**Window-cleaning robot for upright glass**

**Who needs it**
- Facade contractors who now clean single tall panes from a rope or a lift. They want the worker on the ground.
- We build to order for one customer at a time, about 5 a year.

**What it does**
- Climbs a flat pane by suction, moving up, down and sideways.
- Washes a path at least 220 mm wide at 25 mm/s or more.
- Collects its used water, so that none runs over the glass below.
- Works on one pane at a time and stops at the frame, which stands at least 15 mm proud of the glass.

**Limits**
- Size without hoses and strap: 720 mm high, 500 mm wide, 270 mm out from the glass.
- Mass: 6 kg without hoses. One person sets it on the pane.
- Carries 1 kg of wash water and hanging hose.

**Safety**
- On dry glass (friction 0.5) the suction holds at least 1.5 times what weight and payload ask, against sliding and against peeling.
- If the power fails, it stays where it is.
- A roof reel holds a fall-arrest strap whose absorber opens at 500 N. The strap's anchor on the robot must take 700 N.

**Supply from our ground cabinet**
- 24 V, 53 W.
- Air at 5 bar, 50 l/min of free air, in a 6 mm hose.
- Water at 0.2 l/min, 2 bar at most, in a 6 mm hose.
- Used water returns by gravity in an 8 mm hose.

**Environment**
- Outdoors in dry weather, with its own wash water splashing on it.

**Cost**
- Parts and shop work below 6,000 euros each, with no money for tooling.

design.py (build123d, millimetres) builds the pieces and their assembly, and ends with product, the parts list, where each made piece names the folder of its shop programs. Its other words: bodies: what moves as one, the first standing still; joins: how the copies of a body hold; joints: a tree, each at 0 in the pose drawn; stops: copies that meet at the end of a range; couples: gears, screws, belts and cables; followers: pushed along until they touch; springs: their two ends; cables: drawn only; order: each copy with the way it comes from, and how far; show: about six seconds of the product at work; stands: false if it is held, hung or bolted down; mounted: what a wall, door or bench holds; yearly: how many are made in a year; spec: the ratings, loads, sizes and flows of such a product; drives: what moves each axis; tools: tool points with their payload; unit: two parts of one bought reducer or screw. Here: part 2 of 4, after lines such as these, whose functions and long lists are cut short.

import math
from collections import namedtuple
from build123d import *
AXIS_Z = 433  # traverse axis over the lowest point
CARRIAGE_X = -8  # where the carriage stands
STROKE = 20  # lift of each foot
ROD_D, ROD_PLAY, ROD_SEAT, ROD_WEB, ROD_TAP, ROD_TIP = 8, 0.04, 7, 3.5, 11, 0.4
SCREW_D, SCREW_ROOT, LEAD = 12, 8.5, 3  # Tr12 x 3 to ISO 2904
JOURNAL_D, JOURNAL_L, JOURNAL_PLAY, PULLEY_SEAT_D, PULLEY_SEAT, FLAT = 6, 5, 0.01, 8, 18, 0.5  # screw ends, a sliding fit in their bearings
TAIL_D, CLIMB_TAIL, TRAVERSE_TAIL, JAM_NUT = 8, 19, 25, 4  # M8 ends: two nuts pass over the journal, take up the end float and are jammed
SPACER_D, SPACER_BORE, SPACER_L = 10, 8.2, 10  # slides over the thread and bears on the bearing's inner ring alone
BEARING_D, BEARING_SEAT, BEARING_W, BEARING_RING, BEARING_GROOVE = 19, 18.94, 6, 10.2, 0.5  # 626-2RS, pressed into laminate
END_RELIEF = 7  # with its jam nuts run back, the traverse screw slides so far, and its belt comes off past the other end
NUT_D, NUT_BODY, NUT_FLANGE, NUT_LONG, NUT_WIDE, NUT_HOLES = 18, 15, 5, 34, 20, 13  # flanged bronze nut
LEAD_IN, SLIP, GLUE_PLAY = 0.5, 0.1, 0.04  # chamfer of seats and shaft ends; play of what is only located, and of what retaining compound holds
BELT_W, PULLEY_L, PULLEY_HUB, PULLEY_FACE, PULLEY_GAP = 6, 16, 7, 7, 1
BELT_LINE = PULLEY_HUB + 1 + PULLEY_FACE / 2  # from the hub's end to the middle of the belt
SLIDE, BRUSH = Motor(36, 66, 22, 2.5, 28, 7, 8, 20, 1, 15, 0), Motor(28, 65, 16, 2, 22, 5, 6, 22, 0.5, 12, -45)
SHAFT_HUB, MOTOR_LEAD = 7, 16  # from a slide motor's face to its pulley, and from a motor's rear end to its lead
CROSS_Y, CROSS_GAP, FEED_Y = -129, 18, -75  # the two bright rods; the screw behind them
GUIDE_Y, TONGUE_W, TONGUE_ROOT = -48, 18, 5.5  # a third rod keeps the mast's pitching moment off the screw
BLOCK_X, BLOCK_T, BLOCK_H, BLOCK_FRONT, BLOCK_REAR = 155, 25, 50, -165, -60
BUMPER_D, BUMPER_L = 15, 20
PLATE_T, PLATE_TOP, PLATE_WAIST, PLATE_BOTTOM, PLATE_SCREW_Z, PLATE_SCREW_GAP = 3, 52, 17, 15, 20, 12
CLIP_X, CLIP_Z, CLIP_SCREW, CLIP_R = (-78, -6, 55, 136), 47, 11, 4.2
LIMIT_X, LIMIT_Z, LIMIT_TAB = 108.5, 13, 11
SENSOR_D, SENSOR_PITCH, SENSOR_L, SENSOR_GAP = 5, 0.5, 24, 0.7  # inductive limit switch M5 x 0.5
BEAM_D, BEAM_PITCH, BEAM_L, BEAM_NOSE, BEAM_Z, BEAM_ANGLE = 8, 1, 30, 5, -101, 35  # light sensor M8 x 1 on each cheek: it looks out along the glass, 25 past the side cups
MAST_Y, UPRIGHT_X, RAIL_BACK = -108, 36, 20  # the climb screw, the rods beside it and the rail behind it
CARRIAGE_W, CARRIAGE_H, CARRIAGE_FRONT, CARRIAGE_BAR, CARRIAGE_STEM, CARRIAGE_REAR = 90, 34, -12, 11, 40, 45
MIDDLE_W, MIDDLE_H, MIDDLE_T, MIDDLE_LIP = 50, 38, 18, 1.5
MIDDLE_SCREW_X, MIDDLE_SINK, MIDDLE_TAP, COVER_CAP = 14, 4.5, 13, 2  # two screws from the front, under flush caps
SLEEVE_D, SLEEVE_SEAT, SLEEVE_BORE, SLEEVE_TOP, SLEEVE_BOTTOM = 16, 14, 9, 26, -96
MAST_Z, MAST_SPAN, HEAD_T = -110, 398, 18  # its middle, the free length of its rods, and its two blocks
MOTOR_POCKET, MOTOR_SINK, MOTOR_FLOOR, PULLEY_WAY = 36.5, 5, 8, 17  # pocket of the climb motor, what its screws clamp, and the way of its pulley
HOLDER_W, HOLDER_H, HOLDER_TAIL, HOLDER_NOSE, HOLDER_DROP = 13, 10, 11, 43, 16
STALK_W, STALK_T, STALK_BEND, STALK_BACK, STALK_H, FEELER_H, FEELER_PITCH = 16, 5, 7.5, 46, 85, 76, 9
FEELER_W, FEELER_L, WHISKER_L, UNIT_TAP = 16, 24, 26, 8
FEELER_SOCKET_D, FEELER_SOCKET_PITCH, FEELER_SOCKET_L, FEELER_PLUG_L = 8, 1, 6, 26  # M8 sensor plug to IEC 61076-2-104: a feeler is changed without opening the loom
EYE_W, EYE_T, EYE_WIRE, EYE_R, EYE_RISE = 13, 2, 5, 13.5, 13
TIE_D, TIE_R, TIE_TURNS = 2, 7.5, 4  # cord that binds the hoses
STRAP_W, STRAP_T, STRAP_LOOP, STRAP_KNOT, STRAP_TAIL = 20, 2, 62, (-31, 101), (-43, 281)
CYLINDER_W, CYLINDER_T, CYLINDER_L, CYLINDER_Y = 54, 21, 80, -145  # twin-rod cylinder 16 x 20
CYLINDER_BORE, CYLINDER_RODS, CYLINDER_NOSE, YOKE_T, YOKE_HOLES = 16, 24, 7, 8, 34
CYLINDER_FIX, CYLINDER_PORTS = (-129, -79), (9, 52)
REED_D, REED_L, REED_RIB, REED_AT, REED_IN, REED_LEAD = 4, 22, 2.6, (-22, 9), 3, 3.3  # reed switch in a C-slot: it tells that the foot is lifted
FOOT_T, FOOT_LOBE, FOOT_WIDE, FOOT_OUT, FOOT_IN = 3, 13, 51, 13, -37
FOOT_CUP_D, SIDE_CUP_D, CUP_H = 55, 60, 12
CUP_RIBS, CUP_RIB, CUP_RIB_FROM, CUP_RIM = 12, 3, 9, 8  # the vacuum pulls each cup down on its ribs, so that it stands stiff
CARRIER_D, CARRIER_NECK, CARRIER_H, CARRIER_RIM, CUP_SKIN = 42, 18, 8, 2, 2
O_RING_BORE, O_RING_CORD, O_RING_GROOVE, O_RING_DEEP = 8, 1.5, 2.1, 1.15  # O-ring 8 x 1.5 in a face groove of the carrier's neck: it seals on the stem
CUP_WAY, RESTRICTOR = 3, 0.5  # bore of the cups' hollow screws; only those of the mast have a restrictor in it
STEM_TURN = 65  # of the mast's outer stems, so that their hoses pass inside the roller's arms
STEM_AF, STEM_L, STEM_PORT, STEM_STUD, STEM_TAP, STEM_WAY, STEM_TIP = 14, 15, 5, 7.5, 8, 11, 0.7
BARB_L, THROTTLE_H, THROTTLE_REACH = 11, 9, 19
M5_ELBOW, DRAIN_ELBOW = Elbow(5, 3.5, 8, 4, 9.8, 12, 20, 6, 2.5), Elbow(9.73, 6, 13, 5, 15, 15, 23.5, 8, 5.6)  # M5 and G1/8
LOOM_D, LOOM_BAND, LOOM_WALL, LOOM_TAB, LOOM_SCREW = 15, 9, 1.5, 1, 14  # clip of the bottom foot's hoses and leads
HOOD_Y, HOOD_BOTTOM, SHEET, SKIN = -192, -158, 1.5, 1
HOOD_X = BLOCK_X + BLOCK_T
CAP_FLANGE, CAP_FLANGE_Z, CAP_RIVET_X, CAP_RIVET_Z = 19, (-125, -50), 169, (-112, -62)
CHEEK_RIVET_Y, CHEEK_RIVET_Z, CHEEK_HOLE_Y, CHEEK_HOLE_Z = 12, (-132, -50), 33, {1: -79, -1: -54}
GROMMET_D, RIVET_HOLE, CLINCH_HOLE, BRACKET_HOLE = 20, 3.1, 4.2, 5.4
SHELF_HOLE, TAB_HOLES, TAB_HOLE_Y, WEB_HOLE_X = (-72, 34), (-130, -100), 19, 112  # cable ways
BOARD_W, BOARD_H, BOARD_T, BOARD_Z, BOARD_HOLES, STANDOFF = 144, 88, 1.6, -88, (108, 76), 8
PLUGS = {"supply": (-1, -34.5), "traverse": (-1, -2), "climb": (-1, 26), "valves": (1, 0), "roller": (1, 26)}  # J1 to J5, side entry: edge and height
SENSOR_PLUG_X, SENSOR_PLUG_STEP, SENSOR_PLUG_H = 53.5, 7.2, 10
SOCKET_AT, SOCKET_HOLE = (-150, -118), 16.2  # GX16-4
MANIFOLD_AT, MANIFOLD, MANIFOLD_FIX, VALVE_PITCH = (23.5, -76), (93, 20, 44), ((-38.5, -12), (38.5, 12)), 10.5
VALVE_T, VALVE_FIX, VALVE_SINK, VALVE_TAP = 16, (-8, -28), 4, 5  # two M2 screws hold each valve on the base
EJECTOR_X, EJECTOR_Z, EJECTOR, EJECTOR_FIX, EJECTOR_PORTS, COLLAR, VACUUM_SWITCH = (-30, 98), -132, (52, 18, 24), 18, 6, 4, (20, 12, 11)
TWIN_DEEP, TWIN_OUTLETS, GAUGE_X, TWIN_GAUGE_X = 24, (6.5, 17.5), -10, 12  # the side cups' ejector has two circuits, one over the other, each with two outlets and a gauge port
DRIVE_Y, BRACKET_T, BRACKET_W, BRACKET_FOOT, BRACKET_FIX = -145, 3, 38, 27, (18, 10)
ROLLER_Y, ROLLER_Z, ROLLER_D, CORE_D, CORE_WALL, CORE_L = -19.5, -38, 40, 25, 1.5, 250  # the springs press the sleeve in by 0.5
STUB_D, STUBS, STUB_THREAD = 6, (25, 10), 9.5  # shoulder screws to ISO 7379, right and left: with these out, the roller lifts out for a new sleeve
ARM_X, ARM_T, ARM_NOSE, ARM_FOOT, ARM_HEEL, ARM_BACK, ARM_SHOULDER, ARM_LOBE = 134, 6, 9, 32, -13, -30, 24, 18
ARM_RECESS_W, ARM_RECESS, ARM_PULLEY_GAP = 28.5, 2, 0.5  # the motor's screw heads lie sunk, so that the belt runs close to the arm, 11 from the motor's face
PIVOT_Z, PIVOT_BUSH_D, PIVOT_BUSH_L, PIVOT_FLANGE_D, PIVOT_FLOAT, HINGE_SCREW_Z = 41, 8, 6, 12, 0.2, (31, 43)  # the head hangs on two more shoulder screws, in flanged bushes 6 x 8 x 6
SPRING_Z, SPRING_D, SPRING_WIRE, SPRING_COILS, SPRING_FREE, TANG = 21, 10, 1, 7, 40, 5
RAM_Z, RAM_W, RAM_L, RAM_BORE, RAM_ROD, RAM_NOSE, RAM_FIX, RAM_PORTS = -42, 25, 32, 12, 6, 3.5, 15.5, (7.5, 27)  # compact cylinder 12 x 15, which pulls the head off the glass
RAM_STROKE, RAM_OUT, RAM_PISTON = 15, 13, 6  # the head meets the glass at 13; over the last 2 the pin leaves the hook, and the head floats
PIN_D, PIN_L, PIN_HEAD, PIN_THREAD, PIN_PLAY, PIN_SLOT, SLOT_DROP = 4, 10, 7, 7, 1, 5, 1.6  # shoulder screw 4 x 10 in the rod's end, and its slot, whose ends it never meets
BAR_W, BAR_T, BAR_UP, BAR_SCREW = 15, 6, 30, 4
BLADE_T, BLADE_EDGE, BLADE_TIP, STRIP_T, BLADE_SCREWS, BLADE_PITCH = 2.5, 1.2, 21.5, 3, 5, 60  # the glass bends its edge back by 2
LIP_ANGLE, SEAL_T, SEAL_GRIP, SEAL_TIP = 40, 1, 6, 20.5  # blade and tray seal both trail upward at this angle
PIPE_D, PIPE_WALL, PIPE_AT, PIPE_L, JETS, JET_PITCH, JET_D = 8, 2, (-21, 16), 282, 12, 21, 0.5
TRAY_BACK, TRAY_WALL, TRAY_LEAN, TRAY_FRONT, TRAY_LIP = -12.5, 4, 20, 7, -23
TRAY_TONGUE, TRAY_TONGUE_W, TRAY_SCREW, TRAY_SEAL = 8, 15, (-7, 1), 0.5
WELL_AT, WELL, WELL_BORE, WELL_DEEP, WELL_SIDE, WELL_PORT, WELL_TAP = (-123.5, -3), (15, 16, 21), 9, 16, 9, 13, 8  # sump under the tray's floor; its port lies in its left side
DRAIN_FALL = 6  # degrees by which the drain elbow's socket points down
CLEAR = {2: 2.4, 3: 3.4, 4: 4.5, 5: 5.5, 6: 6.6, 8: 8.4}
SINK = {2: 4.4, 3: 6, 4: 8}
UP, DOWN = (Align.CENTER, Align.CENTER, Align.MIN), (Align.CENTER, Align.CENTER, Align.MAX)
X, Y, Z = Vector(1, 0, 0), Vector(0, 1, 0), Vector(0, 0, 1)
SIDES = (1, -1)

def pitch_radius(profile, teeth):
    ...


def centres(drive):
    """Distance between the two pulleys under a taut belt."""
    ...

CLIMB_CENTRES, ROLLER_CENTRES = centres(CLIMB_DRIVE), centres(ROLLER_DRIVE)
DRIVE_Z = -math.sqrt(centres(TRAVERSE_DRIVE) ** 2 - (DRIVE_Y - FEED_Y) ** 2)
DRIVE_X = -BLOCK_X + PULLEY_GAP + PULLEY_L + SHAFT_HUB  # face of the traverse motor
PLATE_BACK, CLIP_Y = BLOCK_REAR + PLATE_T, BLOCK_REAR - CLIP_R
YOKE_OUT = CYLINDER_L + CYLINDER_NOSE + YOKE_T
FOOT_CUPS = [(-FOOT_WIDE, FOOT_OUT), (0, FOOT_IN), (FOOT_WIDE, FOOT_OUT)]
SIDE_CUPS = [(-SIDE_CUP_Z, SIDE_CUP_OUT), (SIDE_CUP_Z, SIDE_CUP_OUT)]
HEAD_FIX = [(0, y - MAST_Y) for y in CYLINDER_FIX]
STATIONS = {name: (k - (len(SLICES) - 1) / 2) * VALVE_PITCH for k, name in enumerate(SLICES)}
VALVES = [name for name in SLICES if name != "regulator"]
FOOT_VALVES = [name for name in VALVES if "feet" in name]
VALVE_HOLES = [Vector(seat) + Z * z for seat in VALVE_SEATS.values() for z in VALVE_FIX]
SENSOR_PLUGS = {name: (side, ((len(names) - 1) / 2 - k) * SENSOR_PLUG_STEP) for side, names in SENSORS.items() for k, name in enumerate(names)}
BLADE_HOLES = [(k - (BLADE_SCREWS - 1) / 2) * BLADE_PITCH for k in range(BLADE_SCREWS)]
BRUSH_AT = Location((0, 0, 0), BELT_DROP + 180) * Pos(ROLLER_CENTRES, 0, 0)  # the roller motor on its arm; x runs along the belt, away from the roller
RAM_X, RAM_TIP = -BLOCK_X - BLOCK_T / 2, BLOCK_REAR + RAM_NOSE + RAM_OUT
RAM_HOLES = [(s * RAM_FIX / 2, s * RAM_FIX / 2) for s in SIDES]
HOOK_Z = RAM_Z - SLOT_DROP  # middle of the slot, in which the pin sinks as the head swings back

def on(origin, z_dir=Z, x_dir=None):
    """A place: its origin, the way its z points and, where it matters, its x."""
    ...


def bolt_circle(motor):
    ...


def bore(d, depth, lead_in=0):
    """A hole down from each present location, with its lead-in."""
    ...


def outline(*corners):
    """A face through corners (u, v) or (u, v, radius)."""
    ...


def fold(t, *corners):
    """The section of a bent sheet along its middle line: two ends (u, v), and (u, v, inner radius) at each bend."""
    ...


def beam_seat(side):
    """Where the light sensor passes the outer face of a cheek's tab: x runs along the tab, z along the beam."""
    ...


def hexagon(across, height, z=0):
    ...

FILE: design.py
def make_cap_screw(size, length):  # ISO 4762
    with BuildPart() as screw:
        Cylinder({2: 1.9, 3: 2.75, 4: 3.5}[size], size, align=UP)
        chamfer(screw.edges().sort_by(Axis.Z)[-1], size / 10)
        Cylinder(size / 2, length, align=DOWN)
        add(hexagon({2: 1.5, 3: 2.5, 4: 3}[size], size, 0.45 * size), mode=Mode.SUBTRACT)
    return screw.part


def make_button_screw(size, length):  # ISO 7380
    head, high = 0.95 * size, 0.55 * size
    with BuildPart() as screw:
        with BuildSketch(Plane.XZ):
            with BuildLine():
                Polyline((0.4 * size, high), (0, high), (0, -length), (size / 2, -length), (size / 2, 0), (head, 0), (head, 0.15 * high))
                RadiusArc((0.4 * size, high), (head, 0.15 * high), size)
            make_face()
        revolve(axis=Axis.Z)
        add(hexagon({3: 2, 4: 2.5}[size], high, 0.35 * high), mode=Mode.SUBTRACT)
    return screw.part


def make_set_screw(size, length):  # ISO 4026
    with BuildPart() as screw:
        Cylinder(size / 2, length, align=DOWN)
        chamfer(screw.edges().sort_by(Axis.Z)[0], 0.12 * size)
        add(hexagon(size / 2, -size / 2), mode=Mode.SUBTRACT)
    return screw.part


def make_thin_nut(size, across, height):  # ISO 4035
    face, corner, bevel = 0.48 * across, 0.58 * across, height / 5
    with BuildPart() as nut:
        add(hexagon(across, height))
        add(make_turned((size / 2, 0), (face, 0), (corner, bevel), (corner, height - bevel), (face, height), (size / 2, height)), mode=Mode.INTERSECT)
    return nut.part


def make_shoulder_screw(d, length):  # ISO 7379, 6 mm on M5 or 4 mm on M3; the shoulder seats on z = 0
    thread_l, head, high = {STUB_D: (STUB_THREAD, 10, 4.5), PIN_D: (PIN_THREAD, PIN_HEAD, 3)}[d]
    with BuildPart() as screw:
        Cylinder((d - 1) / 2, thread_l, align=DOWN)
        Cylinder((d - JOURNAL_PLAY) / 2, length, align=UP)
        with Locations((0, 0, length)):
            Cylinder(head / 2, high, align=UP)
        add(hexagon(d / 2, -high / 2, length + high), mode=Mode.SUBTRACT)
    return screw.part


def make_turned(*profile):
    """A round standard part from its half section (r, z)."""
    with BuildPart() as part:
        with BuildSketch(Plane.XZ):
            Polygon(*profile, align=None)
        revolve(axis=Axis.Z)
    return part.part


def make_tube(inside, outside, z0, z1):
    return make_turned((inside / 2, z0), (outside / 2, z0), (outside / 2, z1), (inside / 2, z1))


def make_flanged(inside, outside, length, flange_d, flange):
    """A bush whose flange stands on z = 0."""
    return make_turned((inside / 2, -length), (outside / 2, -length), (outside / 2, 0), (flange_d / 2, 0), (flange_d / 2, flange), (inside / 2, flange))


def make_bearing_ring(seat, race, play=0):
    """Ring of a 626, from its seat to its race."""
    flanks = [BEARING_W / 2 + s * (BEARING_W / 4 - play) for s in (-1, 1)]
    ridge = [(race / 2, flanks[0]), (race / 2 - BEARING_GROOVE, flanks[0]), (race / 2 - BEARING_GROOVE, flanks[1]), (race / 2, flanks[1])]
    return make_turned((seat / 2, 0), (race / 2, 0), *ridge, (race / 2, BEARING_W), (seat / 2, BEARING_W))


def make_rivet(grip):
    """Solid rivet, 3 mm, as set."""
    with BuildPart() as rivet:
        with BuildSketch(Plane.XZ):
            with BuildLine():
                RadiusArc((0, 1.8), (2.625, 0), 2.8)
                Polyline((2.625, 0), (1.5, 0), (1.5, -grip), (2.625, -grip))
                RadiusArc((2.625, -grip), (0, -grip - 1.8), 2.8)
                Line((0, -grip - 1.8), (0, 1.8))
            make_face()
        revolve(axis=Axis.Z)
    return rivet.part


def make_grommet():
    with BuildPart() as grommet:
        with Locations((0, 0, 1), (0, 0, -SHEET - 1)):
            Cylinder(GROMMET_D / 2 + 2.5, 2)
        fillet(grommet.edges().filter_by(GeomType.CIRCLE), 0.8)
        Cylinder(GROMMET_D / 2, SHEET, align=DOWN)
        Cylinder(GROMMET_D / 2 - 2.5, GROMMET_D, mode=Mode.SUBTRACT)
    return grommet.part


def make_clip(inside, outside, band, reach, tab, size):
    """P-clip for hoses that run along y; its screw stands on the tab, so far along x."""
    with BuildPart() as clip:
        with Locations(on((0, 0, outside / 2), Y)):
            Cylinder(outside / 2, band)
        with Locations(((reach + band / 2) / 2, 0, 0)):
            Box(reach + band / 2, band, tab, align=UP)
        fillet(clip.edges().filter_by(Axis.Z).group_by(Axis.X)[-1], 0.4 * band)
        with Locations(on((0, 0, outside / 2), Y)):
            Cylinder(inside / 2, band, mode=Mode.SUBTRACT)
        with Locations((reach, 0, tab)):
            bore(CLEAR[size], tab)
    return clip.part


def lip(root, tip, thick, edge):
    """Corners of a rubber lip that trails upward from the top of its root (u, v) to its edge at u = tip, the underside first."""
    way = X.rotate(Axis.Z, LIP_ANGLE)
    under, start = way.cross(Z), Vector(root)
    end = start + way * ((tip - edge * under.X - start.X) / way.X)
    return [(p.X, p.Y) for p in (start + Vector(thick * math.tan(math.radians(LIP_ANGLE / 2)), -thick), end + under * edge, end, start)]


def make_blade():
    """Squeegee rubber; the top of its foot lies on z = 0."""
    with BuildPart() as blade:
        section = outline((-BAR_W / 2, 0), (-BAR_W / 2, -BLADE_T), *lip((BAR_W / 2 + 0.5, 0), BLADE_TIP, BLADE_T, BLADE_EDGE))
        extrude(Plane.YZ * section, ARM_X - TRAY_SEAL, both=True)
        with Locations(*[(x, 0) for x in BLADE_HOLES]):
            bore(CLEAR[3], BLADE_T)
    return blade.part


def make_tray_seal():
    """Edge profile on the tray's front wall, whose lip leads the water off the glass; origin on the roller's axis."""
    wall, leg, low = SKIN / 2, SKIN / 2 + SEAL_T, TRAY_LIP - SEAL_GRIP
    root, *edge = lip((TRAY_FRONT + leg - SEAL_T / 2, TRAY_LIP + SEAL_T), SEAL_TIP, 1.5 * SEAL_T, SEAL_T / 2)
    channel = [(-leg, TRAY_LIP + SEAL_T), (-leg, low), (-wall, low), (-wall, TRAY_LIP), (wall, TRAY_LIP), (wall, low), (leg, low), (leg, root[1])]
    with BuildPart() as seal:
        extrude(Plane.YZ * outline(*[(TRAY_FRONT + u, v) for u, v in channel], *edge), ARM_X - TRAY_SEAL, both=True)
    return seal.part


def make_lead_screw(span, tail):
    """z = 0 is the shoulder at the pulley's end; the other bearing begins at span, and the M8 tail stops short of it."""
    length = span - PULLEY_SEAT - tail
    with BuildSketch(Plane.XZ) as groove:
        Polygon((SCREW_ROOT / 2, -LEAD / 6), (SCREW_D / 2 + 0.2, -LEAD / 3), (SCREW_D / 2 + 0.2, LEAD / 3), (SCREW_ROOT / 2, LEAD / 6), align=None)
    turn = Solid.sweep(groove.sketch.face(), Wire([Edge.make_helix(LEAD, LEAD, SCREW_D / 2)]), is_frenet=True)
    with BuildPart() as screw:
        with Locations((0, 0, PULLEY_SEAT)):
            Cylinder(SCREW_D / 2, length, align=UP)
        Cylinder(PULLEY_SEAT_D / 2, PULLEY_SEAT, align=UP)
        Cylinder(TAIL_D / 2, span - END_RELIEF, align=UP)
        with Locations((0, 0, span / 2)):
            Cylinder((JOURNAL_D - JOURNAL_PLAY) / 2, span + 2 * JOURNAL_L)
        rims = screw.edges().filter_by(GeomType.CIRCLE).sort_by(Axis.Z)
        chamfer([rims[0], rims[-1]], LEAD_IN)
        with Locations((PULLEY_SEAT_D - FLAT, 0, PULLEY_SEAT)):
            Box(PULLEY_SEAT_D, PULLEY_SEAT_D, PULLEY_HUB + 1, align=DOWN, mode=Mode.SUBTRACT)
    return screw.part.cut(*[Pos(0, 0, PULLEY_SEAT + (k - 0.5) * LEAD) * turn for k in range(math.ceil(length / LEAD) + 1)])


def make_lead_nut():
    with BuildPart() as nut:
        with BuildSketch():
            Circle(NUT_LONG / 2)
            Rectangle(NUT_LONG, NUT_WIDE, mode=Mode.INTERSECT)
            with Locations(*[(s * NUT_HOLES, 0) for s in SIDES]):
                Circle(CLEAR[3] / 2, mode=Mode.SUBTRACT)
        extrude(amount=NUT_FLANGE)
        Cylinder(NUT_D / 2, NUT_BODY, align=DOWN)
        Cylinder(SCREW_D / 2 + 0.05, 2 * NUT_BODY, mode=Mode.SUBTRACT)
    return nut.part


def motor_lead(size):
    return Rot(0, 0, size.clock) * on((size.d / 2 + 1, 0, MOTOR_LEAD - size.length), X)


def make_motor(size):
    """Planetary gear motor: its face lies on z = 0; its lead leaves through a gland near the rear."""
    with BuildPart() as motor:
        Cylinder(size.d / 2, size.length, align=DOWN)
        fillet(motor.edges().sort_by(Axis.Z)[0], 2.5)
        with BuildSketch(*[Plane.XY.offset(z) for z in (-8, -27, 9 - size.length)]):  # joints of front cover, gearbox, can and end cap
            Circle(size.d / 2)
            Circle(size.d / 2 - 0.5, mode=Mode.SUBTRACT)
        extrude(amount=-0.8, mode=Mode.SUBTRACT)
        Cylinder(size.boss / 2, size.boss_h, align=UP)
        with Locations(motor_lead(size)):
            Cylinder(4.5, 3, align=DOWN)
        with Locations(*bolt_circle(size)):
            bore(3, size.tap)
        Cylinder(size.shaft / 2 + 0.05, 2 * size.tap, mode=Mode.SUBTRACT)
    return motor.part


def make_motor_shaft(size):
    with BuildPart() as shaft:
        with Locations((0, 0, -size.tap)):
            Cylinder(size.shaft / 2, size.shaft_l + size.tap, align=UP)
        with Locations((size.shaft - size.flat, 0, size.shaft_l)):
            Box(size.shaft, size.shaft, size.flat_l, align=DOWN, mode=Mode.SUBTRACT)
    return shaft.part


def make_pulley(profile, teeth, hole, hub, flange, screw):
    """The hub's end lies on z = 0; the set screw points along x. With no flange, the teeth run from the hub to the other end."""
    tip = pitch_radius(profile, teeth) - profile.land
    with BuildPart() as pulley:
        with BuildSketch(Plane.XY.offset(PULLEY_HUB)):
            Circle(tip)
            with PolarLocations(tip, teeth):
                Rectangle(2 * profile.tooth, profile.groove, mode=Mode.SUBTRACT)
        extrude(amount=PULLEY_L - PULLEY_HUB)
        if flange:
            with Locations((0, 0, PULLEY_HUB), (0, 0, PULLEY_HUB + 1 + PULLEY_FACE)):
                Cylinder(flange / 2, 1, align=UP)
        Cylinder(hub / 2, PULLEY_HUB, align=UP)
        Cylinder(hole / 2, PULLEY_L, align=UP, mode=Mode.SUBTRACT)
        with Locations(on((hub / 2, 0, PULLEY_HUB / 2), X)):
            bore(screw, hub / 2)
    return pulley.part


def make_belt(drive):
    """Round the driven pulley at the origin and the motor's along x; the teeth in mesh lie hidden in the pulleys."""
    profile = drive.profile
    apart, r1, r2 = centres(drive), pitch_radius(profile, drive.big), pitch_radius(profile, drive.small)
    slant = math.asin((r1 - r2) / apart)

    def loop(out):
        a, b = [Vector(x + (r + out) * math.sin(slant), (r + out) * math.cos(slant)) for x, r in ((0, r1), (apart, r2))]
        with BuildSketch() as face:
            with BuildLine():
                ThreePointArc(b, (apart + r2 + out, 0), (b.X, -b.Y))
                ThreePointArc(a, (-r1 - out, 0), (a.X, -a.Y))
                Line(a, b)
                Line((a.X, -a.Y), (b.X, -b.Y))
            make_face()
        return face.sketch, a, b

    inside, a, b = loop(-profile.land)
    with BuildPart() as belt:
        with BuildSketch():
            add(loop(profile.back)[0])
            add(inside, mode=Mode.SUBTRACT)
            for s in SIDES:
                spots = [a + (b - a).normalized() * k for k in range(6, int((b - a).length) - 4, profile.pitch)]
                with Locations(*[Location((p.X, s * p.Y), -s * math.degrees(slant)) for p in spots]):
                    Rectangle(profile.groove - 0.1, profile.tooth, align=(Align.CENTER, Align.MAX if s > 0 else Align.MIN))
        extrude(amount=BELT_W / 2, both=True)
    return belt.part


def make_cylinder():
    """Twin-rod air cylinder: its rear face lies on z = 0, its ports face -x."""
    bores = [(s * CYLINDER_RODS / 2, 0) for s in SIDES]
    with BuildPart() as body:
        with BuildSketch():
            RectangleRounded(CYLINDER_W, CYLINDER_T, 1.5)
            with Locations(*[(REED_AT[0], s * REED_AT[1]) for s in SIDES]):  # C-slots
                Circle(REED_D / 2, mode=Mode.SUBTRACT)
        extrude(amount=CYLINDER_L)
        with Locations(*[on(p, -Z) for p in bores]):  # the two rear plugs
            bore(CYLINDER_BORE + 1, 1.5)
        with Locations(*[(*p, CYLINDER_PORTS[1] + 3) for p in bores]):
            bore(CYLINDER_BORE, CYLINDER_PORTS[1] - CYLINDER_PORTS[0] + 6)
        with Locations(*[(*p, CYLINDER_L) for p in bores]):
            bore(ROD_D + 0.06, CYLINDER_L / 2)
        with Locations(*[on((-CYLINDER_W / 2, 0, z), -X) for z in CYLINDER_PORTS]):
            bore(5, 5)
            bore(2, (CYLINDER_W + CYLINDER_RODS) / 2)
        with Locations(*[on((0, CYLINDER_T / 2, y - CYLINDER_Y), Y) for y in CYLINDER_FIX]):
            bore(CLEAR[4], CYLINDER_T)
    return body.part


def make_cylinder_rods():
    """Both pistons and rods with their yoke, drawn in."""
    back, front = CYLINDER_PORTS[0] - 3, CYLINDER_PORTS[1] + 3 - STROKE
    with BuildPart() as rods:
        with BuildSketch(Plane.XY.offset(YOKE_OUT)):
            RectangleRounded(CYLINDER_W - 1, CYLINDER_T - 1, 1.5)
        extrude(amount=-YOKE_T)
        with Locations(*[(s * CYLINDER_RODS / 2, 0, back) for s in SIDES]):
            Cylinder(ROD_D / 2, YOKE_OUT - YOKE_T - back, align=UP)
            Cylinder(CYLINDER_BORE / 2 - 0.03, front - back, align=UP)
        with Locations(*[(s * YOKE_HOLES / 2, 0, YOKE_OUT) for s in SIDES]):
            bore(4, YOKE_T)
    return rods.part


def make_ram():
    """Compact air cylinder: its nose lies on z = 0, its ports face -y."""
    with BuildPart() as body:
        with BuildSketch():
            RectangleRounded(RAM_W, RAM_W, 2)
        extrude(amount=-RAM_L)
        with Locations((0, 0, -RAM_PORTS[0])):
            bore(RAM_BORE, RAM_STROKE + RAM_PISTON)
        bore(RAM_ROD + 0.06, RAM_PORTS[0])
        with Locations(*RAM_HOLES):
            bore(4, UNIT_TAP)
        with Locations(*[on((0, -RAM_W / 2, -z), -Y) for z in RAM_PORTS]):
            bore(5, 5)
            bore(2, RAM_W / 2 - RAM_ROD / 2)
    return body.part


def make_ram_rod():
    """Piston and rod; the rod's end lies on z = 0."""
    length = RAM_NOSE + RAM_PORTS[0] + RAM_STROKE
    with BuildPart() as rod:
        Cylinder(RAM_ROD / 2, length, align=DOWN)
        with Locations((0, 0, -length)):
            Cylinder(RAM_BORE / 2 - 0.03, RAM_PISTON, align=DOWN)
        bore(3, UNIT_TAP)
    return rod.part


def make_reed_switch():
    """Origin on the slot's axis at the end where the lead leaves; x points out of the slot."""
    with BuildPart() as switch:
        Cylinder(REED_D / 2, REED_L, align=DOWN)
        Box(REED_D / 2, REED_RIB, REED_L, align=(Align.MIN, Align.CENTER, Align.MAX))  # fills the slot's mouth
        Box(5, REED_RIB, 6, align=(Align.MIN, Align.CENTER, Align.MAX))
    return switch.part


def make_throttle_stud():
    with BuildPart() as stud:
        add(hexagon(8, 3))
        add(make_turned((0, -3.5), (2.5, -3.5), (2.5, 14.2), (3.8, 14.2), (3.8, 16.5), (1.5, 16.5), (1.5, 19), (3, 19), (3, 22), (0, 22)))
        with Locations(on((3, 0, THROTTLE_H), X)):
            bore(2, 6)
        with Locations((0, 0, 12)):
            bore(2, 16)
    return stud.part


def make_throttle_body():
    with BuildPart() as body:
        add(make_tube(5.05, 10.5, 3.05, 14.15))
        with Locations(on((THROTTLE_REACH, 0, THROTTLE_H), X)):
            Cylinder(4.5, THROTTLE_REACH - 3, align=DOWN)
            bore(4.1, 12)
            bore(2, THROTTLE_REACH)
    return body.part


def make_elbow(size):
    """Push-in elbow; its hose comes in from +x."""
    with BuildPart() as elbow:
        add(hexagon(size.across, size.hex_h))
        Cylinder(size.thread / 2, size.thread_l, align=DOWN)
        with Locations((0, 0, size.hex_h)):
            Cylinder(size.d / 2, size.high + size.d / 2 + 0.6 - size.hex_h, align=UP)
        with Locations(on((size.reach, 0, size.high), X)):
            Cylinder(size.d / 2 - 0.2, size.reach, align=DOWN)
            bore(size.hose + 0.1, 14)
            bore(size.way, size.reach)
        with Locations((0, 0, size.high + 0.6 * size.way)):
            bore(size.way, size.high + size.way + size.thread_l)
    return elbow.part


def make_barb():
    with BuildPart() as barb:
        add(hexagon(7, 3))
        add(make_turned((0, -3.5), (2.5, -3.5), (2.5, 1), (2, 3), (2, BARB_L - 4), (2.4, BARB_L - 4), (1.8, BARB_L), (0, BARB_L)))
        Cylinder(1.25, 2 * BARB_L, mode=Mode.SUBTRACT)
    return barb.part


def make_port_plug():
    with BuildPart() as plug:
        add(hexagon(7, 3))
        Cylinder(2.5, 3.5, align=DOWN)
    return plug.part


def make_cup(d):
    """Flat suction cup; its neck stands on z = 0."""
    with BuildPart() as cup:
        with BuildSketch(Plane.XZ):
            with BuildLine():
                Polyline((d / 2, CUP_H - 1), (d / 2, CUP_H), (d / 2 - 4, CUP_H), (9, CUP_H - 3), (8, 6), (3, 6), (3, 0), (10, 0), (11, 2.5))
                RadiusArc((11, 2.5), (d / 2, CUP_H - 1), -d)
            make_face()
        revolve(axis=Axis.Z)
        with BuildSketch(Plane.XZ, mode=Mode.PRIVATE) as rib:
            Polygon((CUP_RIB_FROM, CUP_H), (CUP_RIB_FROM, CUP_H - 4), (d / 2 - CUP_RIM, CUP_H - 1.5), (d / 2 - CUP_RIM, CUP_H), align=None)
        one = extrude(rib.sketch, CUP_RIB / 2, both=True, mode=Mode.PRIVATE)
        with PolarLocations(0, CUP_RIBS):
            add(one)
    return cup.part


def make_cup_carrier():
    """Back of a side cup; its neck stands on z = 0 and holds the O-ring, and the screw's head lies sunk in its face."""
    neck, rim, back = CARRIER_NECK / 2, CARRIER_D / 2, CARRIER_H - CARRIER_RIM
    inner, outer = O_RING_BORE / 2, O_RING_BORE / 2 + O_RING_GROOVE
    groove = [(inner, 0), (inner, O_RING_DEEP), (outer, O_RING_DEEP), (outer, 0)]
    return make_turned((3, 0), *groove, (neck, 0), (neck, CARRIER_H / 2), (rim, back), (rim, CARRIER_H), (8, CARRIER_H), (8, 6), (3, 6))


def make_cup_o_ring():
    """Origin as the carrier's; the stem squeezes it into its groove."""
    with BuildPart() as ring:
        with Locations((0, 0, O_RING_DEEP / 2)):
            Torus((O_RING_BORE + O_RING_CORD) / 2, O_RING_CORD / 2)
    return ring.part


def make_side_cup():
    """A ribbed skin on the carrier's face, and the lip round it; origin as the carrier's."""
    edge, rim, back, skin = SIDE_CUP_D / 2, CARRIER_D / 2, CARRIER_H - CARRIER_RIM, CARRIER_H + CUP_SKIN
    with BuildPart() as cup:
        with BuildSketch(Plane.XZ):
            with BuildLine():
                Polyline((edge, CUP_H - 1), (edge, CUP_H), (edge - 4, CUP_H), (edge - CUP_RIM, skin), (8, skin), (8, CARRIER_H), (rim, CARRIER_H), (rim, back), (rim + 1, back))
                RadiusArc((rim + 1, back), (edge, CUP_H - 1), -SIDE_CUP_D)
            make_face()
        revolve(axis=Axis.Z)
        with BuildSketch(Plane.XY.offset(skin)):
            with PolarLocations(CUP_RIB_FROM, CUP_RIBS):
                Rectangle(rim - CUP_RIB_FROM, CUP_RIB, align=(Align.MIN, Align.CENTER))
        extrude(amount=CUP_H - skin)
    return cup.part


def make_cup_screw(restrictor=0):
    with BuildPart() as screw:
        add(make_flanged(CUP_WAY, 6, 12, 14, 2).moved(Pos(0, 0, 6)))
        add(hexagon(3, 3, 5), mode=Mode.SUBTRACT)
        if restrictor:
            add(make_tube(restrictor, 4, 0, 2))
    return screw.part


def make_sensor(d, length):
    """Threaded barrel; its sensing face lies on z = 0."""
    with BuildPart() as switch:
        Cylinder(d / 2, length, align=UP)
    return switch.part


FEELER_SOCKET = on((-FEELER_W / 2, 0, FEELER_L / 2), -X)


def make_feeler():
    with BuildPart() as body:
        Box(FEELER_W, 18, FEELER_L, align=UP)
        fillet(body.edges(), 1.5)
        with Locations(FEELER_SOCKET):
            Cylinder(FEELER_SOCKET_D / 2, FEELER_SOCKET_L, align=UP)
        with Locations(*[on((0, s * FEELER_PITCH / 2), -Z) for s in SIDES]):
            bore(3, UNIT_TAP)
    return body.part


def make_feeler_plug():
    """Moulded on its lead; its ring screws over the feeler's socket, whose foot lies on z = 0."""
    r, seat = FEELER_SOCKET_D / 2, FEELER_SOCKET_L
    return make_turned((0, seat), (r, seat), (r, 1), (r + 1, 1), (r + 1, seat + 3), (r, seat + 3), (r, FEELER_PLUG_L - 8), (r / 2, FEELER_PLUG_L), (0, FEELER_PLUG_L))


def make_whisker():
    return make_turned((0, FEELER_L), (4, FEELER_L), (4, FEELER_L + 3), (2, FEELER_L + 3), (2, FEELER_L + 12), (1.2, FEELER_L + 14), (1.2, FEELER_L + WHISKER_L), (0, FEELER_L + WHISKER_L))


def make_pad_eye():
    pitch = CYLINDER_FIX[1] - CYLINDER_FIX[0]
    with BuildPart() as eye:
        with Locations(on((0, 0, EYE_RISE), X, Y)):
            Torus(EYE_R, EYE_WIRE / 2)
        split(bisect_by=Plane.XY.offset(EYE_RISE))
        with Locations(*[(0, s * EYE_R, EYE_RISE) for s in SIDES]):
            Cylinder(EYE_WIRE / 2, EYE_RISE - 1, align=DOWN)
        with BuildSketch():
            SlotCenterToCenter(pitch, EYE_W, rotation=90)
            with GridLocations(0, pitch, 1, 2):
                Circle(CLEAR[4] / 2, mode=Mode.SUBTRACT)
        extrude(amount=EYE_T)
    return eye.part

def make_strap():
    """Webbing sling: a bunched loop through the pad eye, its two knots, and the first length of its way to the roof."""
    half = 6
    low = EYE_RISE + math.sqrt((EYE_R - EYE_WIRE / 2) ** 2 - half**2)
    knot = low + STRAP_LOOP
    with BuildPart() as strap:
        with BuildSketch(Plane.XZ):
            eye = outline((-7, low, 6), (7, low, 6), (15, low + 22, 30), (1, knot), (-1, knot), (-13, low + 22, 30))
            add(offset(eye, STRAP_T, mode=Mode.PRIVATE))
            add(eye, mode=Mode.SUBTRACT)
        extrude(amount=half, both=True)
        tail = fold(STRAP_W, (0, knot), (STRAP_KNOT[0], knot + STRAP_KNOT[1], 100), (STRAP_TAIL[0], knot + STRAP_TAIL[1]))
        extrude(Plane.XZ * tail, STRAP_T / 2, both=True)
        with Locations((0, 0, knot), (STRAP_KNOT[0], 0, knot + STRAP_KNOT[1])):
            Cylinder(STRAP_W / 2 - 2, 16)
    return strap.part


def make_bumper():
    return make_turned((0, -8), (2, -8), (2, 0), (BUMPER_D / 2, 0), (BUMPER_D / 2, BUMPER_L - 2), (BUMPER_D / 2 - 2, BUMPER_L), (0, BUMPER_L))


def manifold_ports():
    """Mouths of the 4 mm outlets by (valve, face, row). Row 0 of a 5/2 valve drives its cylinders out, and row 1 draws them in."""
    both = [(s, row) for s in SIDES for row in (0, 1)]
    rows = {name: both if name in FOOT_VALVES else both[:2] if name == "head" else [(-1, 0)] for name in VALVES}
    return {(k, s, row): on((STATIONS[k], (0.25 + row / 2) * MANIFOLD[1], s * (MANIFOLD[2] / 2 + COLLAR)), Z * s) for k in rows for s, row in rows[k]}


MANIFOLD_INLET = on((-MANIFOLD[0] / 2 - COLLAR, MANIFOLD[1] / 2, 0), -X)
MANIFOLD_PLUG = on((MANIFOLD[0] / 2, MANIFOLD[1] + 7, MANIFOLD[2] / 2 + 2), X)


def push_in(tube):
    """A push-in socket at each present location."""
    Cylinder(tube / 2 + 2.25, COLLAR, align=DOWN)
    bore(tube + 0.1, 12)


def make_manifold():
    """Base of the valve island, with its plug rail and silencer; its back lies on y = 0."""
    wide, deep, high = MANIFOLD
    with BuildPart() as base:
        Box(wide, deep, high, align=(Align.CENTER, Align.MIN, Align.CENTER))
        with Locations((0, deep, high / 2 + 2)):
            Box(wide, 14, 12, align=(Align.CENTER, Align.MIN, Align.CENTER))
        with Locations(on((wide / 2, deep / 2, 0), X)):
            Cylinder(4.5, 8, align=UP)
        with Locations((STATIONS["regulator"], deep, 0)):
            Box(VALVE_PITCH - 0.5, 12, high - 10, align=(Align.CENTER, Align.MIN, Align.CENTER))
            with Locations(on((0, 12, 0), Y)):
                Cylinder(3.5, 4, align=UP)
        with Locations(*[on(p, Y) for p in VALVE_HOLES]):
            bore(2, VALVE_TAP)
        with Locations(*manifold_ports().values()):
            push_in(4)
        with Locations(MANIFOLD_INLET):
            push_in(6)
        with Locations(*[on((x, 0, z), -Y) for x, z in MANIFOLD_FIX]):
            bore(3, UNIT_TAP)
    return base.part


def make_valve(coils):
    with BuildPart() as valve:
        Box(VALVE_PITCH - 0.5, VALVE_T, MANIFOLD[2] + 4, align=(Align.CENTER, Align.MIN, Align.MAX))
        fillet(valve.edges().filter_by(Axis.Z), 1)
        with Locations(*[on((0, VALVE_T, z), Y) for z in VALVE_FIX]):
            bore(CLEAR[2], VALVE_T)
            bore(SINK[2], VALVE_SINK)
        with Locations(*[on((0, VALVE_T, -15 - 6 * k), Y) for k in range(coils)]):  # a button for each coil, to work it by hand
            Cylinder(2, 1, align=UP)
    return valve.part


def ejector_port(end, row, y=EJECTOR[1] / 2):
    """end 1: supply and blow-off, 4 mm; end -1: the vacuum outlets, 6 mm."""
    return on((end * (EJECTOR[0] / 2 + COLLAR), y, row * EJECTOR_PORTS), X * end)


GAUGE_PORT = on((GAUGE_X, EJECTOR[1], 0), Y, X)
TWIN_GAUGE_PORTS = [on((-s * TWIN_GAUGE_X, TWIN_DEEP, 0), Y, X) for s in SIDES]


def make_ejector(deep, outlets, gauges, silencer):
    """Its back lies on y = 0; outlets: how far from the back they lie in each row."""
    with BuildPart() as ejector:
        Box(EJECTOR[0], deep, EJECTOR[2], align=(Align.CENTER, Align.MIN, Align.CENTER))
        fillet(ejector.edges().filter_by(Axis.X), 1)
        with Locations(silencer):
            Cylinder(5, 10, align=UP)
        with Locations(*[ejector_port(1, row) for row in SIDES]):
            push_in(4)
        with Locations(*[ejector_port(-1, row, y) for row in SIDES for y in outlets]):
            push_in(6)
        with Locations(*[on((s * EJECTOR_FIX, 0, 0), -Y) for s in SIDES]):
            bore(3, UNIT_TAP)
        with Locations(*gauges):
            bore(5, 5)
    return ejector.part


def make_vacuum_switch():
    with BuildPart() as switch:
        Box(*VACUUM_SWITCH, align=UP)
        fillet(switch.edges().filter_by(Axis.Z), 1.5)
        Cylinder(2.5, 3.5, align=DOWN)
    return switch.part


def make_supply_socket():
    """GX16-4: the flange bears on z = 0, the thread stands up through the panel."""
    with BuildPart() as socket:
        add(make_turned((0, -7.5), (8, -7.5), (8, -2.5), (9.5, -2.5), (9.5, 0), (8, 0), (8, 11.5), (6.6, 11.5), (6.6, 1), (0, 1)))
        with PolarLocations(3.8, 4, 45):
            Cylinder(0.75, 12, align=DOWN)
    return socket.part


def make_supply_plug():
    return make_turned((0, 1), (6.45, 1), (6.45, 11.5), (8, 11.5), (8, 4.5), (9.5, 4.5), (9.5, 15), (8.5, 15), (8.5, 29), (5.5, 32), (5.5, 40), (2.6, 40), (2.6, 30), (0, 30))


# ---- Where things stand


def at(x, y, z, z_dir=Z, x_dir=None):
    return on((x, y, z + AXIS_Z), z_dir, x_dir)


def hood(x, y, z, z_dir=Z, x_dir=None):
    return at(x, y + HOOD_Y, z, z_dir, x_dir)


MAST_END = MAST_SPAN / 2 + HEAD_T  # from the mast's middle to its cylinders
ENDS = [at(s * BLOCK_X, CROSS_Y, 0, X * s, Y) for s in SIDES]  # right, left
HEADS = [at(CARRIAGE_X, MAST_Y, MAST_Z + s * MAST_SPAN / 2, Z * s, X * s) for s in SIDES]  # top, bottom
CARRIAGE = at(CARRIAGE_X, MAST_Y, 0, Z, X)
MIDDLE = at(CARRIAGE_X, CROSS_Y, 0, Z, X)
MIDDLE_HOLES = [MIDDLE * on((s * MIDDLE_SCREW_X, -MIDDLE_T / 2, 0), -Y) for s in SIDES]
CROSS_SLEEVE = at(CARRIAGE_X, GUIDE_Y, 0, X, Y)
SCREWS = [at(CARRIAGE_X, MAST_Y, MAST_Z + MAST_SPAN / 2, -Z, -Y), at(-BLOCK_X, FEED_Y, 0, X, Z)]  # climb, traverse
NUTS = [CARRIAGE * on(-Z * CARRIAGE_H / 2, -Z, X), CARRIAGE * on((CARRIAGE_STEM / 2, FEED_Y - MAST_Y, 0), X, Z)]
BEARINGS = [screw * Pos(0, 0, z) for screw, span in zip(SCREWS, (MAST_SPAN, 2 * BLOCK_X)) for z in (-BEARING_W, span)]
SPACERS = [screw * Pos(0, 0, span - SPACER_L) for screw, span in zip(SCREWS, (MAST_SPAN, 2 * BLOCK_X))]
JAM_NUTS = [spacer * Pos(0, 0, -k * JAM_NUT) for spacer in SPACERS for k in (1, 2)]
BIG_PULLEYS = [screw * on(Z * (PULLEY_GAP + PULLEY_L), -Z, X) for screw in SCREWS]
MOTORS = [HEADS[0] * on((CLIMB_CENTRES, 0, HEAD_T - MOTOR_SINK), -Z, -Y), at(DRIVE_X, DRIVE_Y, DRIVE_Z, -X, -Z)]
ROLLER = at(0, ROLLER_Y, ROLLER_Z, X, Y)
ROLLER_MOTOR = ROLLER * BRUSH_AT * on(Z * ARM_X, Z, -Y)
HUBS = [ROLLER * on(Z * s * CORE_L / 2, Z * s, X) for s in SIDES]
ROLLER_PULLEYS = [axis * on(Z * (ARM_T + ARM_PULLEY_GAP + PULLEY_L), -Z, X) for axis in (ROLLER_MOTOR, ROLLER * Pos(0, 0, ARM_X))]  # teeth toward the arm
SMALL_PULLEYS = [*[motor * Pos(0, 0, SHAFT_HUB) for motor in MOTORS], *ROLLER_PULLEYS]
SCREW_SEATS = [size.shaft / 2 - size.flat for size in (SLIDE, SLIDE, BRUSH)] + [STUB_D / 2]  # where their set screws bear
ARM_FACES = [ROLLER * on(Z * s * ARM_X, -Z * s, X) for s in SIDES]
BAR = at(0, ROLLER_Y, ROLLER_Z + BAR_UP, Z, X)
PIPE = at(0, ROLLER_Y + PIPE_AT[0], ROLLER_Z + PIPE_AT[1], Z, X)
TRAY = at(0, ROLLER_Y, ROLLER_Z, Z, X)
DRAIN_WELL = TRAY * Pos(*WELL_AT, -ARM_FOOT - SKIN)
DRAIN = DRAIN_WELL * on((-WELL_SIDE, 0, -WELL_PORT), -X, -Y.rotate(Axis.X, DRAIN_FALL))
BLADE = BAR * Pos(0, 0, -BAR_T / 2)
PIVOTS = [at(s * (ARM_X + ARM_T), ROLLER_Y, PIVOT_Z, X * s) for s in SIDES]
SPRINGS = [at(s * (ARM_X + ARM_T / 2), PLATE_BACK, SPRING_Z, Y) for s in SIDES]
RAM = at(RAM_X, BLOCK_REAR, RAM_Z, Y, -X)
RAM_END = at(RAM_X, RAM_TIP, RAM_Z, Y, -X)
HOOK = at(-ARM_X - ARM_T, ROLLER_Y, HOOK_Z, Z, X)
LONG_PLATE = at(0, PLATE_BACK, 0, -Y, X)
CLIPS = [LONG_PLATE * on((x, CLIP_Z, PLATE_T), Z, -Y) for x in CLIP_X]
HOLDERS = [at(CARRIAGE_X, MAST_Y + RAIL_BACK, MAST_Z + s * (MAST_SPAN / 2 - HOLDER_DROP), Z, X) for s in SIDES]
LIMITS = [
    *[holder * on((UPRIGHT_X, SLEEVE_D / 2 + SENSOR_GAP - RAIL_BACK, 0), Y, X) for holder in HOLDERS],
    *[at(s * LIMIT_X, MAST_Y + CARRIAGE_REAR + SENSOR_GAP, LIMIT_Z, Y, X * s) for s in SIDES],
]
LIMIT_NUTS = [*[holder * on((UPRIGHT_X, HOLDER_W / 2, 0), Y, X) for holder in HOLDERS], *[at(s * LIMIT_X, PLATE_BACK, LIMIT_Z, Y, X) for s in SIDES]]
STALKS = [head * Pos(0, 0, HEAD_T + CYLINDER_T) for head in HEADS]
FEELERS = [stalk * on((0, STALK_BACK + STALK_T / 2, FEELER_H), Y, X) for stalk in STALKS]
PAD_EYE = STALKS[0] * Pos(0, sum(CYLINDER_FIX) / 2 - MAST_Y, STALK_T)
LOOM_CLIP = STALKS[1] * Pos(*HEAD_FIX[0], STALK_T) * on(X * LOOM_SCREW, Z, -X)

# The four feet, in the order top, bottom, right, left; the side feet stand on the glass
CYLINDERS = [*[at(CARRIAGE_X, CYLINDER_Y, MAST_Z + s * (MAST_END + CYLINDER_T / 2), Y, X) for s in SIDES], *[at(s * (HOOD_X + CYLINDER_T / 2), CYLINDER_Y, 0, Y, -Z) for s in SIDES]]
PISTONS = [cylinder * Pos(0, 0, out) for cylinder, out in zip(CYLINDERS, (0, 0, STROKE, STROKE))]
FEET = [piston * Location((0, 0, YOKE_OUT), turn) for piston, turn in zip(PISTONS, (180, 0, 180, 0))]
REEDS = [cylinder * on((REED_AT[0], s * REED_AT[1], REED_IN + REED_L * (k > 0)), Z if k else -Z, Y * s) for k, (cylinder, s) in enumerate(zip(CYLINDERS, (-1, 1, -1, 1)))]
THROTTLE_WAYS = [(0, -1, -0.5), (0, -1, -0.5), (0, 1, 0.7), (0, 1, 0.3), (0, -0.2, -1), (0, -0.6, -1), (0, 0.2, -1), (0, 0.6, -1)]
THROTTLES = [CYLINDERS[k // 2] * on((-CYLINDER_W / 2, 0, CYLINDER_PORTS[k % 2]), -X, way) for k, way in enumerate(THROTTLE_WAYS)]
THROTTLES += [RAM * on((0, -RAM_W / 2, -z), -Y, way) for z, way in zip(RAM_PORTS[::-1], (-Z, (-0.6, 0, -1)))]
# The vacuum enters each stem at -x. On the mast it leaves at +x for the next one, and a plug ends the row; each side stem has a hose and a plug of its own
ROWS = [zip(FOOT_CUPS, (-STEM_TURN, 0, STEM_TURN)), zip(FOOT_CUPS[::-1], (STEM_TURN - 180, 180, 180 - STEM_TURN)), zip(SIDE_CUPS[::-1], (180, 0)), zip(SIDE_CUPS, (0, 180))]
STEMS = [[foot * Location((*p, FOOT_T), turn) for p, turn in row] for foot, row in zip(FEET, ROWS)]
ALL_STEMS = [stem for row in STEMS for stem in row]
INLET, OUTLET = [on((s * STEM_AF / 2, 0, STEM_PORT), X * s, Z) for s in (-1, 1)]
PORTS = [[stem * port for stem in row for port in (INLET, OUTLET)] for row in STEMS]
BARBS, SIDE_PORTS = [row[:-1] for row in PORTS[:2]], PORTS[2] + PORTS[3]
PLUGGED = [*[row[-1] for row in PORTS[:2]], *SIDE_PORTS[1::2], PIPE * on(X * PIPE_L / 2, X)]
ELBOWS = [PIPE * on(-X * PIPE_L / 2, -X, Y.rotate(Axis.X, -LIP_ANGLE)), *[port * Rot(0, 0, 180) for port in SIDE_PORTS[::2]]]  # spray; upper and lower right cup; upper and lower left cup

HOOD = hood(0, 0, 0, Z, X)
CHEEKS = {s: hood(s * (HOOD_X + SHEET / 2) - SHEET / 2, 0, 0, X, Y) for s in SIDES}
BEAM_SEATS = [CHEEKS[s] * beam_seat(s) for s in SIDES]
BEAMS = [seat * on(Z * BEAM_NOSE, -Z) for seat in BEAM_SEATS]
BOARD = hood(0, -STANDOFF + SHEET, BOARD_Z, -Y, X)
SOCKET = hood(SOCKET_AT[0], 0, SOCKET_AT[1], Y, X)
ISLAND = hood(MANIFOLD_AT[0], SHEET, MANIFOLD_AT[1], Z, X)
EJECTORS = [hood(x, SHEET, EJECTOR_Z, Z * s, X * s) for x, s in zip(EJECTOR_X, SIDES)]  # for the mast's cups, for the side cups
GAUGES = [EJECTORS[0] * GAUGE_PORT, *[EJECTORS[1] * port for port in TWIN_GAUGE_PORTS]]
HOOD_RIVETS = [
    *[hood(s * CAP_RIVET_X, -SHEET, z, -Y) for s in SIDES for z in CAP_RIVET_Z],
    *[hood(s * (HOOD_X + SHEET), CHEEK_RIVET_Y, z, X * s) for s in SIDES for z in CHEEK_RIVET_Z],
]
GROMMETS = [
    hood(*SHELF_HOLE, -BLOCK_H / 2),
    *[hood(x, TAB_HOLE_Y, HOOD_BOTTOM, -Z) for x in TAB_HOLES],
    *[hood(s * WEB_HOLE_X, 0, BOARD_Z, -Y) for s in SIDES],
    *[hood(s * (HOOD_X + SHEET), CHEEK_HOLE_Y, CHEEK_HOLE_Z[s], X * s) for s in SIDES],
]


def belt_place(first, second):
    """The belt between two pulleys, each given by the place of its hub."""
    a, b = [(p * Pos(0, 0, BELT_LINE)).position for p in (first, second)]
    return Location(Plane(origin=a, x_dir=b - a, z_dir=first.z_axis.direction))


# ---- Cables and hoses


def via(body, *corners):
    """Corners of a cable's way that go with one body, their heights from the traverse axis."""
    return [(body, Vector(c) + Z * AXIS_Z) for c in corners]


def out_of(body, place, straight):
    return [(body, (place * Pos(0, 0, z)).position) for z in (0, straight)]


def into(body, place, straight):
    return out_of(body, place, straight)[::-1]


def through(grommet, aside, before, after):
    """Straight through a grommet, beside its middle, from one distance over its face to another."""
    return [("frame", (grommet * Pos(0, 0, z)).position + aside) for z in (before, -SHEET / 2, after)]


def from_board(plug, aside, behind=14):
    """From a plug of the board through the bulkhead's web; the sensors' leads arch over the others."""
    side, height = {**PLUGS, **SENSOR_PLUGS}[plug]
    if plug in PLUGS:
        return out_of("frame", BOARD * on((side * (BOARD_W / 2 - 1), height, BOARD_T + 3), X * side), 10) + through(WEB[side], aside, 20, -behind - SHEET)
    return out_of("frame", BOARD * Pos(side * SENSOR_PLUG_X, height, BOARD_T + SENSOR_PLUG_H), 10) + through(WEB[side], aside, 27, -behind - SHEET)


def rounded(corners):
    """Points and directions along a way whose corners are rounded as widely as their neighbours leave room for."""
    ways = [b - a for (_, a), (_, b) in zip(corners, corners[1:])]
    turns = [0, *[math.tan(math.radians(a.get_angle(b)) / 2) for a, b in zip(ways, ways[1:])], 0]
    room = [way.length / max(a + b, 0.001) for way, a, b in zip(ways, turns, turns[1:])]
    points = [(*corners[0], ways[0])]
    for k, (body, corner) in enumerate(corners[1:-1], 1):
        for way, side in zip(ways[k - 1 : k + 1], (-1, 1)):
            spot = corner + way.normalized() * (side * turns[k] * min(room[k - 1 : k + 1]))
            if min((spot - points[-1][1]).length, (spot - corners[-1][1]).length) > 2:
                points.append((body, spot, way))
    return [*points, (*corners[-1], ways[-1])]


def strand(corners, aside):
    """One member of a bundle, carried along beside its middle line."""
    ways = [(b - a).normalized() for (_, a), (_, b) in zip(corners, corners[1:])]
    aside, moved = Vector(aside), []
    for k, (body, corner) in enumerate(corners):
        way = sum(ways[max(k - 1, 0) : k + 1], Vector())
        aside = way.cross(aside).cross(way).normalized() * aside.length
        moved.append((body, corner + aside))
    return moved


def cable(d, finish, *legs):
    points = rounded([corner for leg in legs for corner in leg])
    return {"d": d, "finish": finish, "through": [[body, list(spot), list(way.normalized())] for body, spot, way in points]}


def link(k, n):
    """The hose from barb n of the mast's foot k to the next stem."""
    body, (a, b) = f"{FOOT_NAMES[k]} foot", [PORTS[k][n + e] * Pos(0, 0, BARB_L - 2) for e in (0, 1)]
    across = b.z_axis.direction.cross
    corner = out_of(body, a, across(b.position - a.position).length / across(a.z_axis.direction).length)[1:]
    return cable(6, PINK, [(body, a.position)], corner, [(body, b.position)])


def binding(corners, k, radius=TIE_R):
    """Turns of cord round a bundle, halfway between its corners k and k + 1."""
    (body, a), (_, b) = corners[k : k + 2]
    turns = [on((a + b) / 2, b - a) * Location((0, 0, (n / 4 - TIE_TURNS / 2) * TIE_D), 90 * n) * on((radius, 0, 0), Y) for n in range(4 * TIE_TURNS + 1)]
    return {"d": TIE_D, "finish": CORD, "through": [[body, list(place.position), list(place.z_axis.direction)] for place in turns]}


def to_top(aside, before):
    """Up through the shelf and round the loop to the top of the mast."""
    return strand(through(SHELF_WAY, (0, 0, 0), before, 0)[:2] + TO_TOP, aside)


def to_bottom(aside, before):
    """Down through the tab, round the loop that hangs under the hood, and through the clip under the bottom cylinder."""
    return strand(through(FOOT_WAY, (0, 0, 0), before, 0)[:2] + TO_BOTTOM, aside)


CORD = "#1d2540 fabric"
BLUE, RED, PINK, SALMON, PALE, WHITE, GREY = [f"{colour} plastic" for colour in ("#3f9be0", "#c8405a", "#dcaaa5", "#d08a78", "#c3d2cb", "white", "dark grey")]
FOOT_NAMES = ("top", "bottom", "right", "left")
SHELF_WAY, SUPPLY_WAY, FOOT_WAY = GROMMETS[:3]
WEB, CHEEK_WAY = dict(zip(SIDES, GROMMETS[3:5])), dict(zip(SIDES, GROMMETS[5:]))
SOCKETS = [place * on((THROTTLE_REACH, 0, THROTTLE_H), X) for place in THROTTLES]
MOUTHS = [place * on((M5_ELBOW.reach, 0, M5_ELBOW.high), X) for place in ELBOWS]
DRAIN_MOUTH = DRAIN * on((DRAIN_ELBOW.reach, 0, DRAIN_ELBOW.high), X)
SIDE_OUTLETS = [[EJECTORS[1] * ejector_port(-1, row, y) for y in TWIN_OUTLETS] for row in (-1, 1)]  # of each circuit: to an upper cup, and to the lower cup at the other end
OUTLETS = {key: ISLAND * place for key, place in manifold_ports().items()}
MOTOR_LEADS = [place * motor_lead(size) for place, size in zip((*MOTORS, ROLLER_MOTOR), (SLIDE, SLIDE, BRUSH))]
LIMIT_LEADS = [place * on((SENSOR_D / 2, 0, SENSOR_L - 2), X) for place in LIMITS]
BEAM_LEADS = [place * Pos(0, 0, BEAM_L) for place in BEAMS]
REED_LEADS = [place * Pos(REED_LEAD, 0, 0) for place in REEDS]
FEELER_LEADS = [place * FEELER_SOCKET * Pos(0, 0, FEELER_PLUG_L) for place in FEELERS]
GAUGE_LEADS = [place * on((0, -s * VACUUM_SWITCH[1] / 2, VACUUM_SWITCH[2] / 2), -Y * s) for place, s in zip(GAUGES, (1, -1, -1))]

# The bundle comes up from the ground in front of the hood, hangs on the strap, and loops round the left end into the hood from below.
GROUND = via("frame", (72, -166, -740), (74, -166, -610), (36, -166, -455), (19, -168, -385), (19, -169, -330))
BUNDLE = [
    *GROUND,
    *via("frame", (12, -200, -245), (1, -237, -170), (-16, -252, -82), (-25, -240, 68)),
    *via("climb", (-28, -222, 173), (-27, -198, 258), (-20, -170, 318), (-23, -120, 318), (-3, -121, 266), (-8, -128, 208), (-62, -156, 166)),
    *via("frame", (-133, -195, 117), (-180, -226, 62), (-192, -240, 0), (-192, -242, -84), (-168, -238, -166), (-138, -240, -206)),
]
HANGER = via("climb", (-22, -145, 305), (-6, -145, 305), (-19, -93, 330), (-71, -93, 331), (-38, -145, 305), (-23, -145, 305))  # sits on the strap's knot
# At the ends of both strokes the upper loop must span 380 of its 475, and the lower one 315 of its 390
TO_TOP = via("frame", (-72, -158, 22), (-18, -168, 24), (-26, -220, 27), (-182, -106, 40), (-178, -102, 92)) + via("climb", (-68, -128, 88), (-68, -128, 138))
# The lower loop stays under the hood: its clip rises no higher than the hood's lower edge, and what rises past that keeps behind y = -150
LOOM = LOOM_CLIP * on(Z * (LOOM_D / 2 + LOOM_WALL), -Y)
TO_BOTTOM = via("frame", (-100, -173, -206), (-24, -292, -206), (6, -246, -268), (-16, -190, -300), (-22, -184, -361.5), (-22, -158, -361.5)) + [("climb", (LOOM * Pos(0, 0, z)).position) for z in (-14, 5)]

# Supply: 24 V, 2.2 A with every drive at its rating, fused at 3.15 A, and an RS-485 pair come from the ground unit through the red cable, the GX16
#   socket and J1. The two blue hoses bring air at 5 bar and water. The pump meters 0.2 l/min, only during a washing stroke, and its relief opens at 2 bar:
#   the twelve jets run at 1.4 m/s. The drain well takes 0.47 l/min before water stands on the tray's floor, and the end dams allow 4 degrees of roll.
# The stop button on the ground unit opens the 24 V line and stops the water: the motors stand, the self-locking screws hold, the ejectors suck,
#   the head lifts, and the feet stay where they are. One slide's cups are blown off only while every vacuum switch of the other shows 0.7 bar of the 0.85.
# The side cups hang crosswise on two circuits, an upper and the far lower cup on each. No restrictor lies between them and their switch, which so reads the cups' own vacuum.
# Rails on the board: 24 V behind the fuse for motors, valves and sensors; 5 V, 0.5 A from the step-down regulator for controller and encoders.
# Traverse motor and encoder: driver U4, J2. Climb motor and encoder: U5, J3. Nine valve coils: J4. Roller motor: U6, J5.
# Inputs: J6 to J20, a plug for each of the four limit switches, four reed switches, two feelers, two light sensors and three vacuum switches.
CABLES = [
    # Air, water, supply and drain
    cable(6, BLUE, strand(BUNDLE, (-3.1, -1.6, 0)), via("frame", (-104, -222, -254), (-92, -170, -230)), through(SUPPLY_WAY, (3.2, 0, 0), 32, -50),
          via("frame", (-84, -170, -106), (-56, -180.5, -76)), into("frame", ISLAND * MANIFOLD_INLET, 5)[1:]),
    cable(6, BLUE, strand(BUNDLE, (3.1, -1.6, 0)), via("frame", (-109, -220, -250), (-99, -168, -226)), through(SUPPLY_WAY, (-3.2, 0, 0), 34, -24),
          via("frame", (-134, -134, -112), (-160, -112, -84), (-153, -84, -73)), via("head", (-152, -16, -72)), into("head", MOUTHS[0], 12)),
    cable(4.5, RED, strand(BUNDLE, (0, 3.4, 0)), via("frame", (-120, -212, -240), (-168, -140, -205)), into("frame", SOCKET * Pos(0, 0, 40), 22)),
    cable(8, RED, out_of("head", DRAIN_MOUTH, 7), via("frame", (-170, -124, -100), (-170, -137, -122), (-168, -146, -172), (-112, -162, -222), (-52, -170, -240)), strand(GROUND, (-6.8, 4.6, 0))[::-1]),
    *[binding(BUNDLE, k) for k in (6, 7, 11, 17, 19)],
    binding(strand(GROUND, (-2.2, 1.6, 0)), 3, TIE_R + 3),
    cable(TIE_D, CORD, HANGER),
    binding(TO_TOP, 5, TIE_R + 1),  # the hoses take the pull off the leads
    binding(TO_BOTTOM, 2, TIE_R + 1),
    # Valves to ejectors: those that feed them are open at rest; those that blow the cups off are shut at rest and have no exhaust, so the vacuum stays in
    *[
        cable(4, BLUE, out_of("frame", OUTLETS[k, -1, 0], drop), into("frame", EJECTORS[n] * ejector_port(1, row), 1)[1:])
        for k, drop, n, row in (("mast vacuum", 24, 0, 1), ("mast blow-off", 36, 0, -1), ("side vacuum", 36, 1, 1), ("side blow-off", 24, 1, -1))
    ],
    # Top foot
    cable(4, RED, out_of("frame", OUTLETS["mast feet", 1, 0], 13), via("frame", (-45, -180, -39)), through(SHELF_WAY, (2.2, 4.8, 0), -17, 70),
          via("frame", (-56, -172, 120)), via("climb", (-38, -166, 284), (-18, -146, 284), (-40, -152, 180)), into("climb", SOCKETS[0], 24)),
    cable(4, RED, out_of("frame", OUTLETS["mast feet", 1, 1], 13), via("frame", (-40, -165, -39)), through(SHELF_WAY, (-2.2, 4.8, 0), -17, 70),
          via("frame", (-61, -171, 120)), via("climb", (-44, -164, 280), (-34, -134, 280), (-44, -124, 190)), into("climb", SOCKETS[1], 30)),
    cable(6, PINK, out_of("frame", EJECTORS[0] * ejector_port(-1, 1), 24), via("frame", (-84, -178, -78)), to_top((2.9, -3, 0), -22)[:-1],
          via("climb", (-68, -124, 144), (-14, -126, 158), (20, -118, 174), (27, -80, 179)), into("top foot", PORTS[0][0] * Pos(0, 0, BARB_L - 2), 32)),
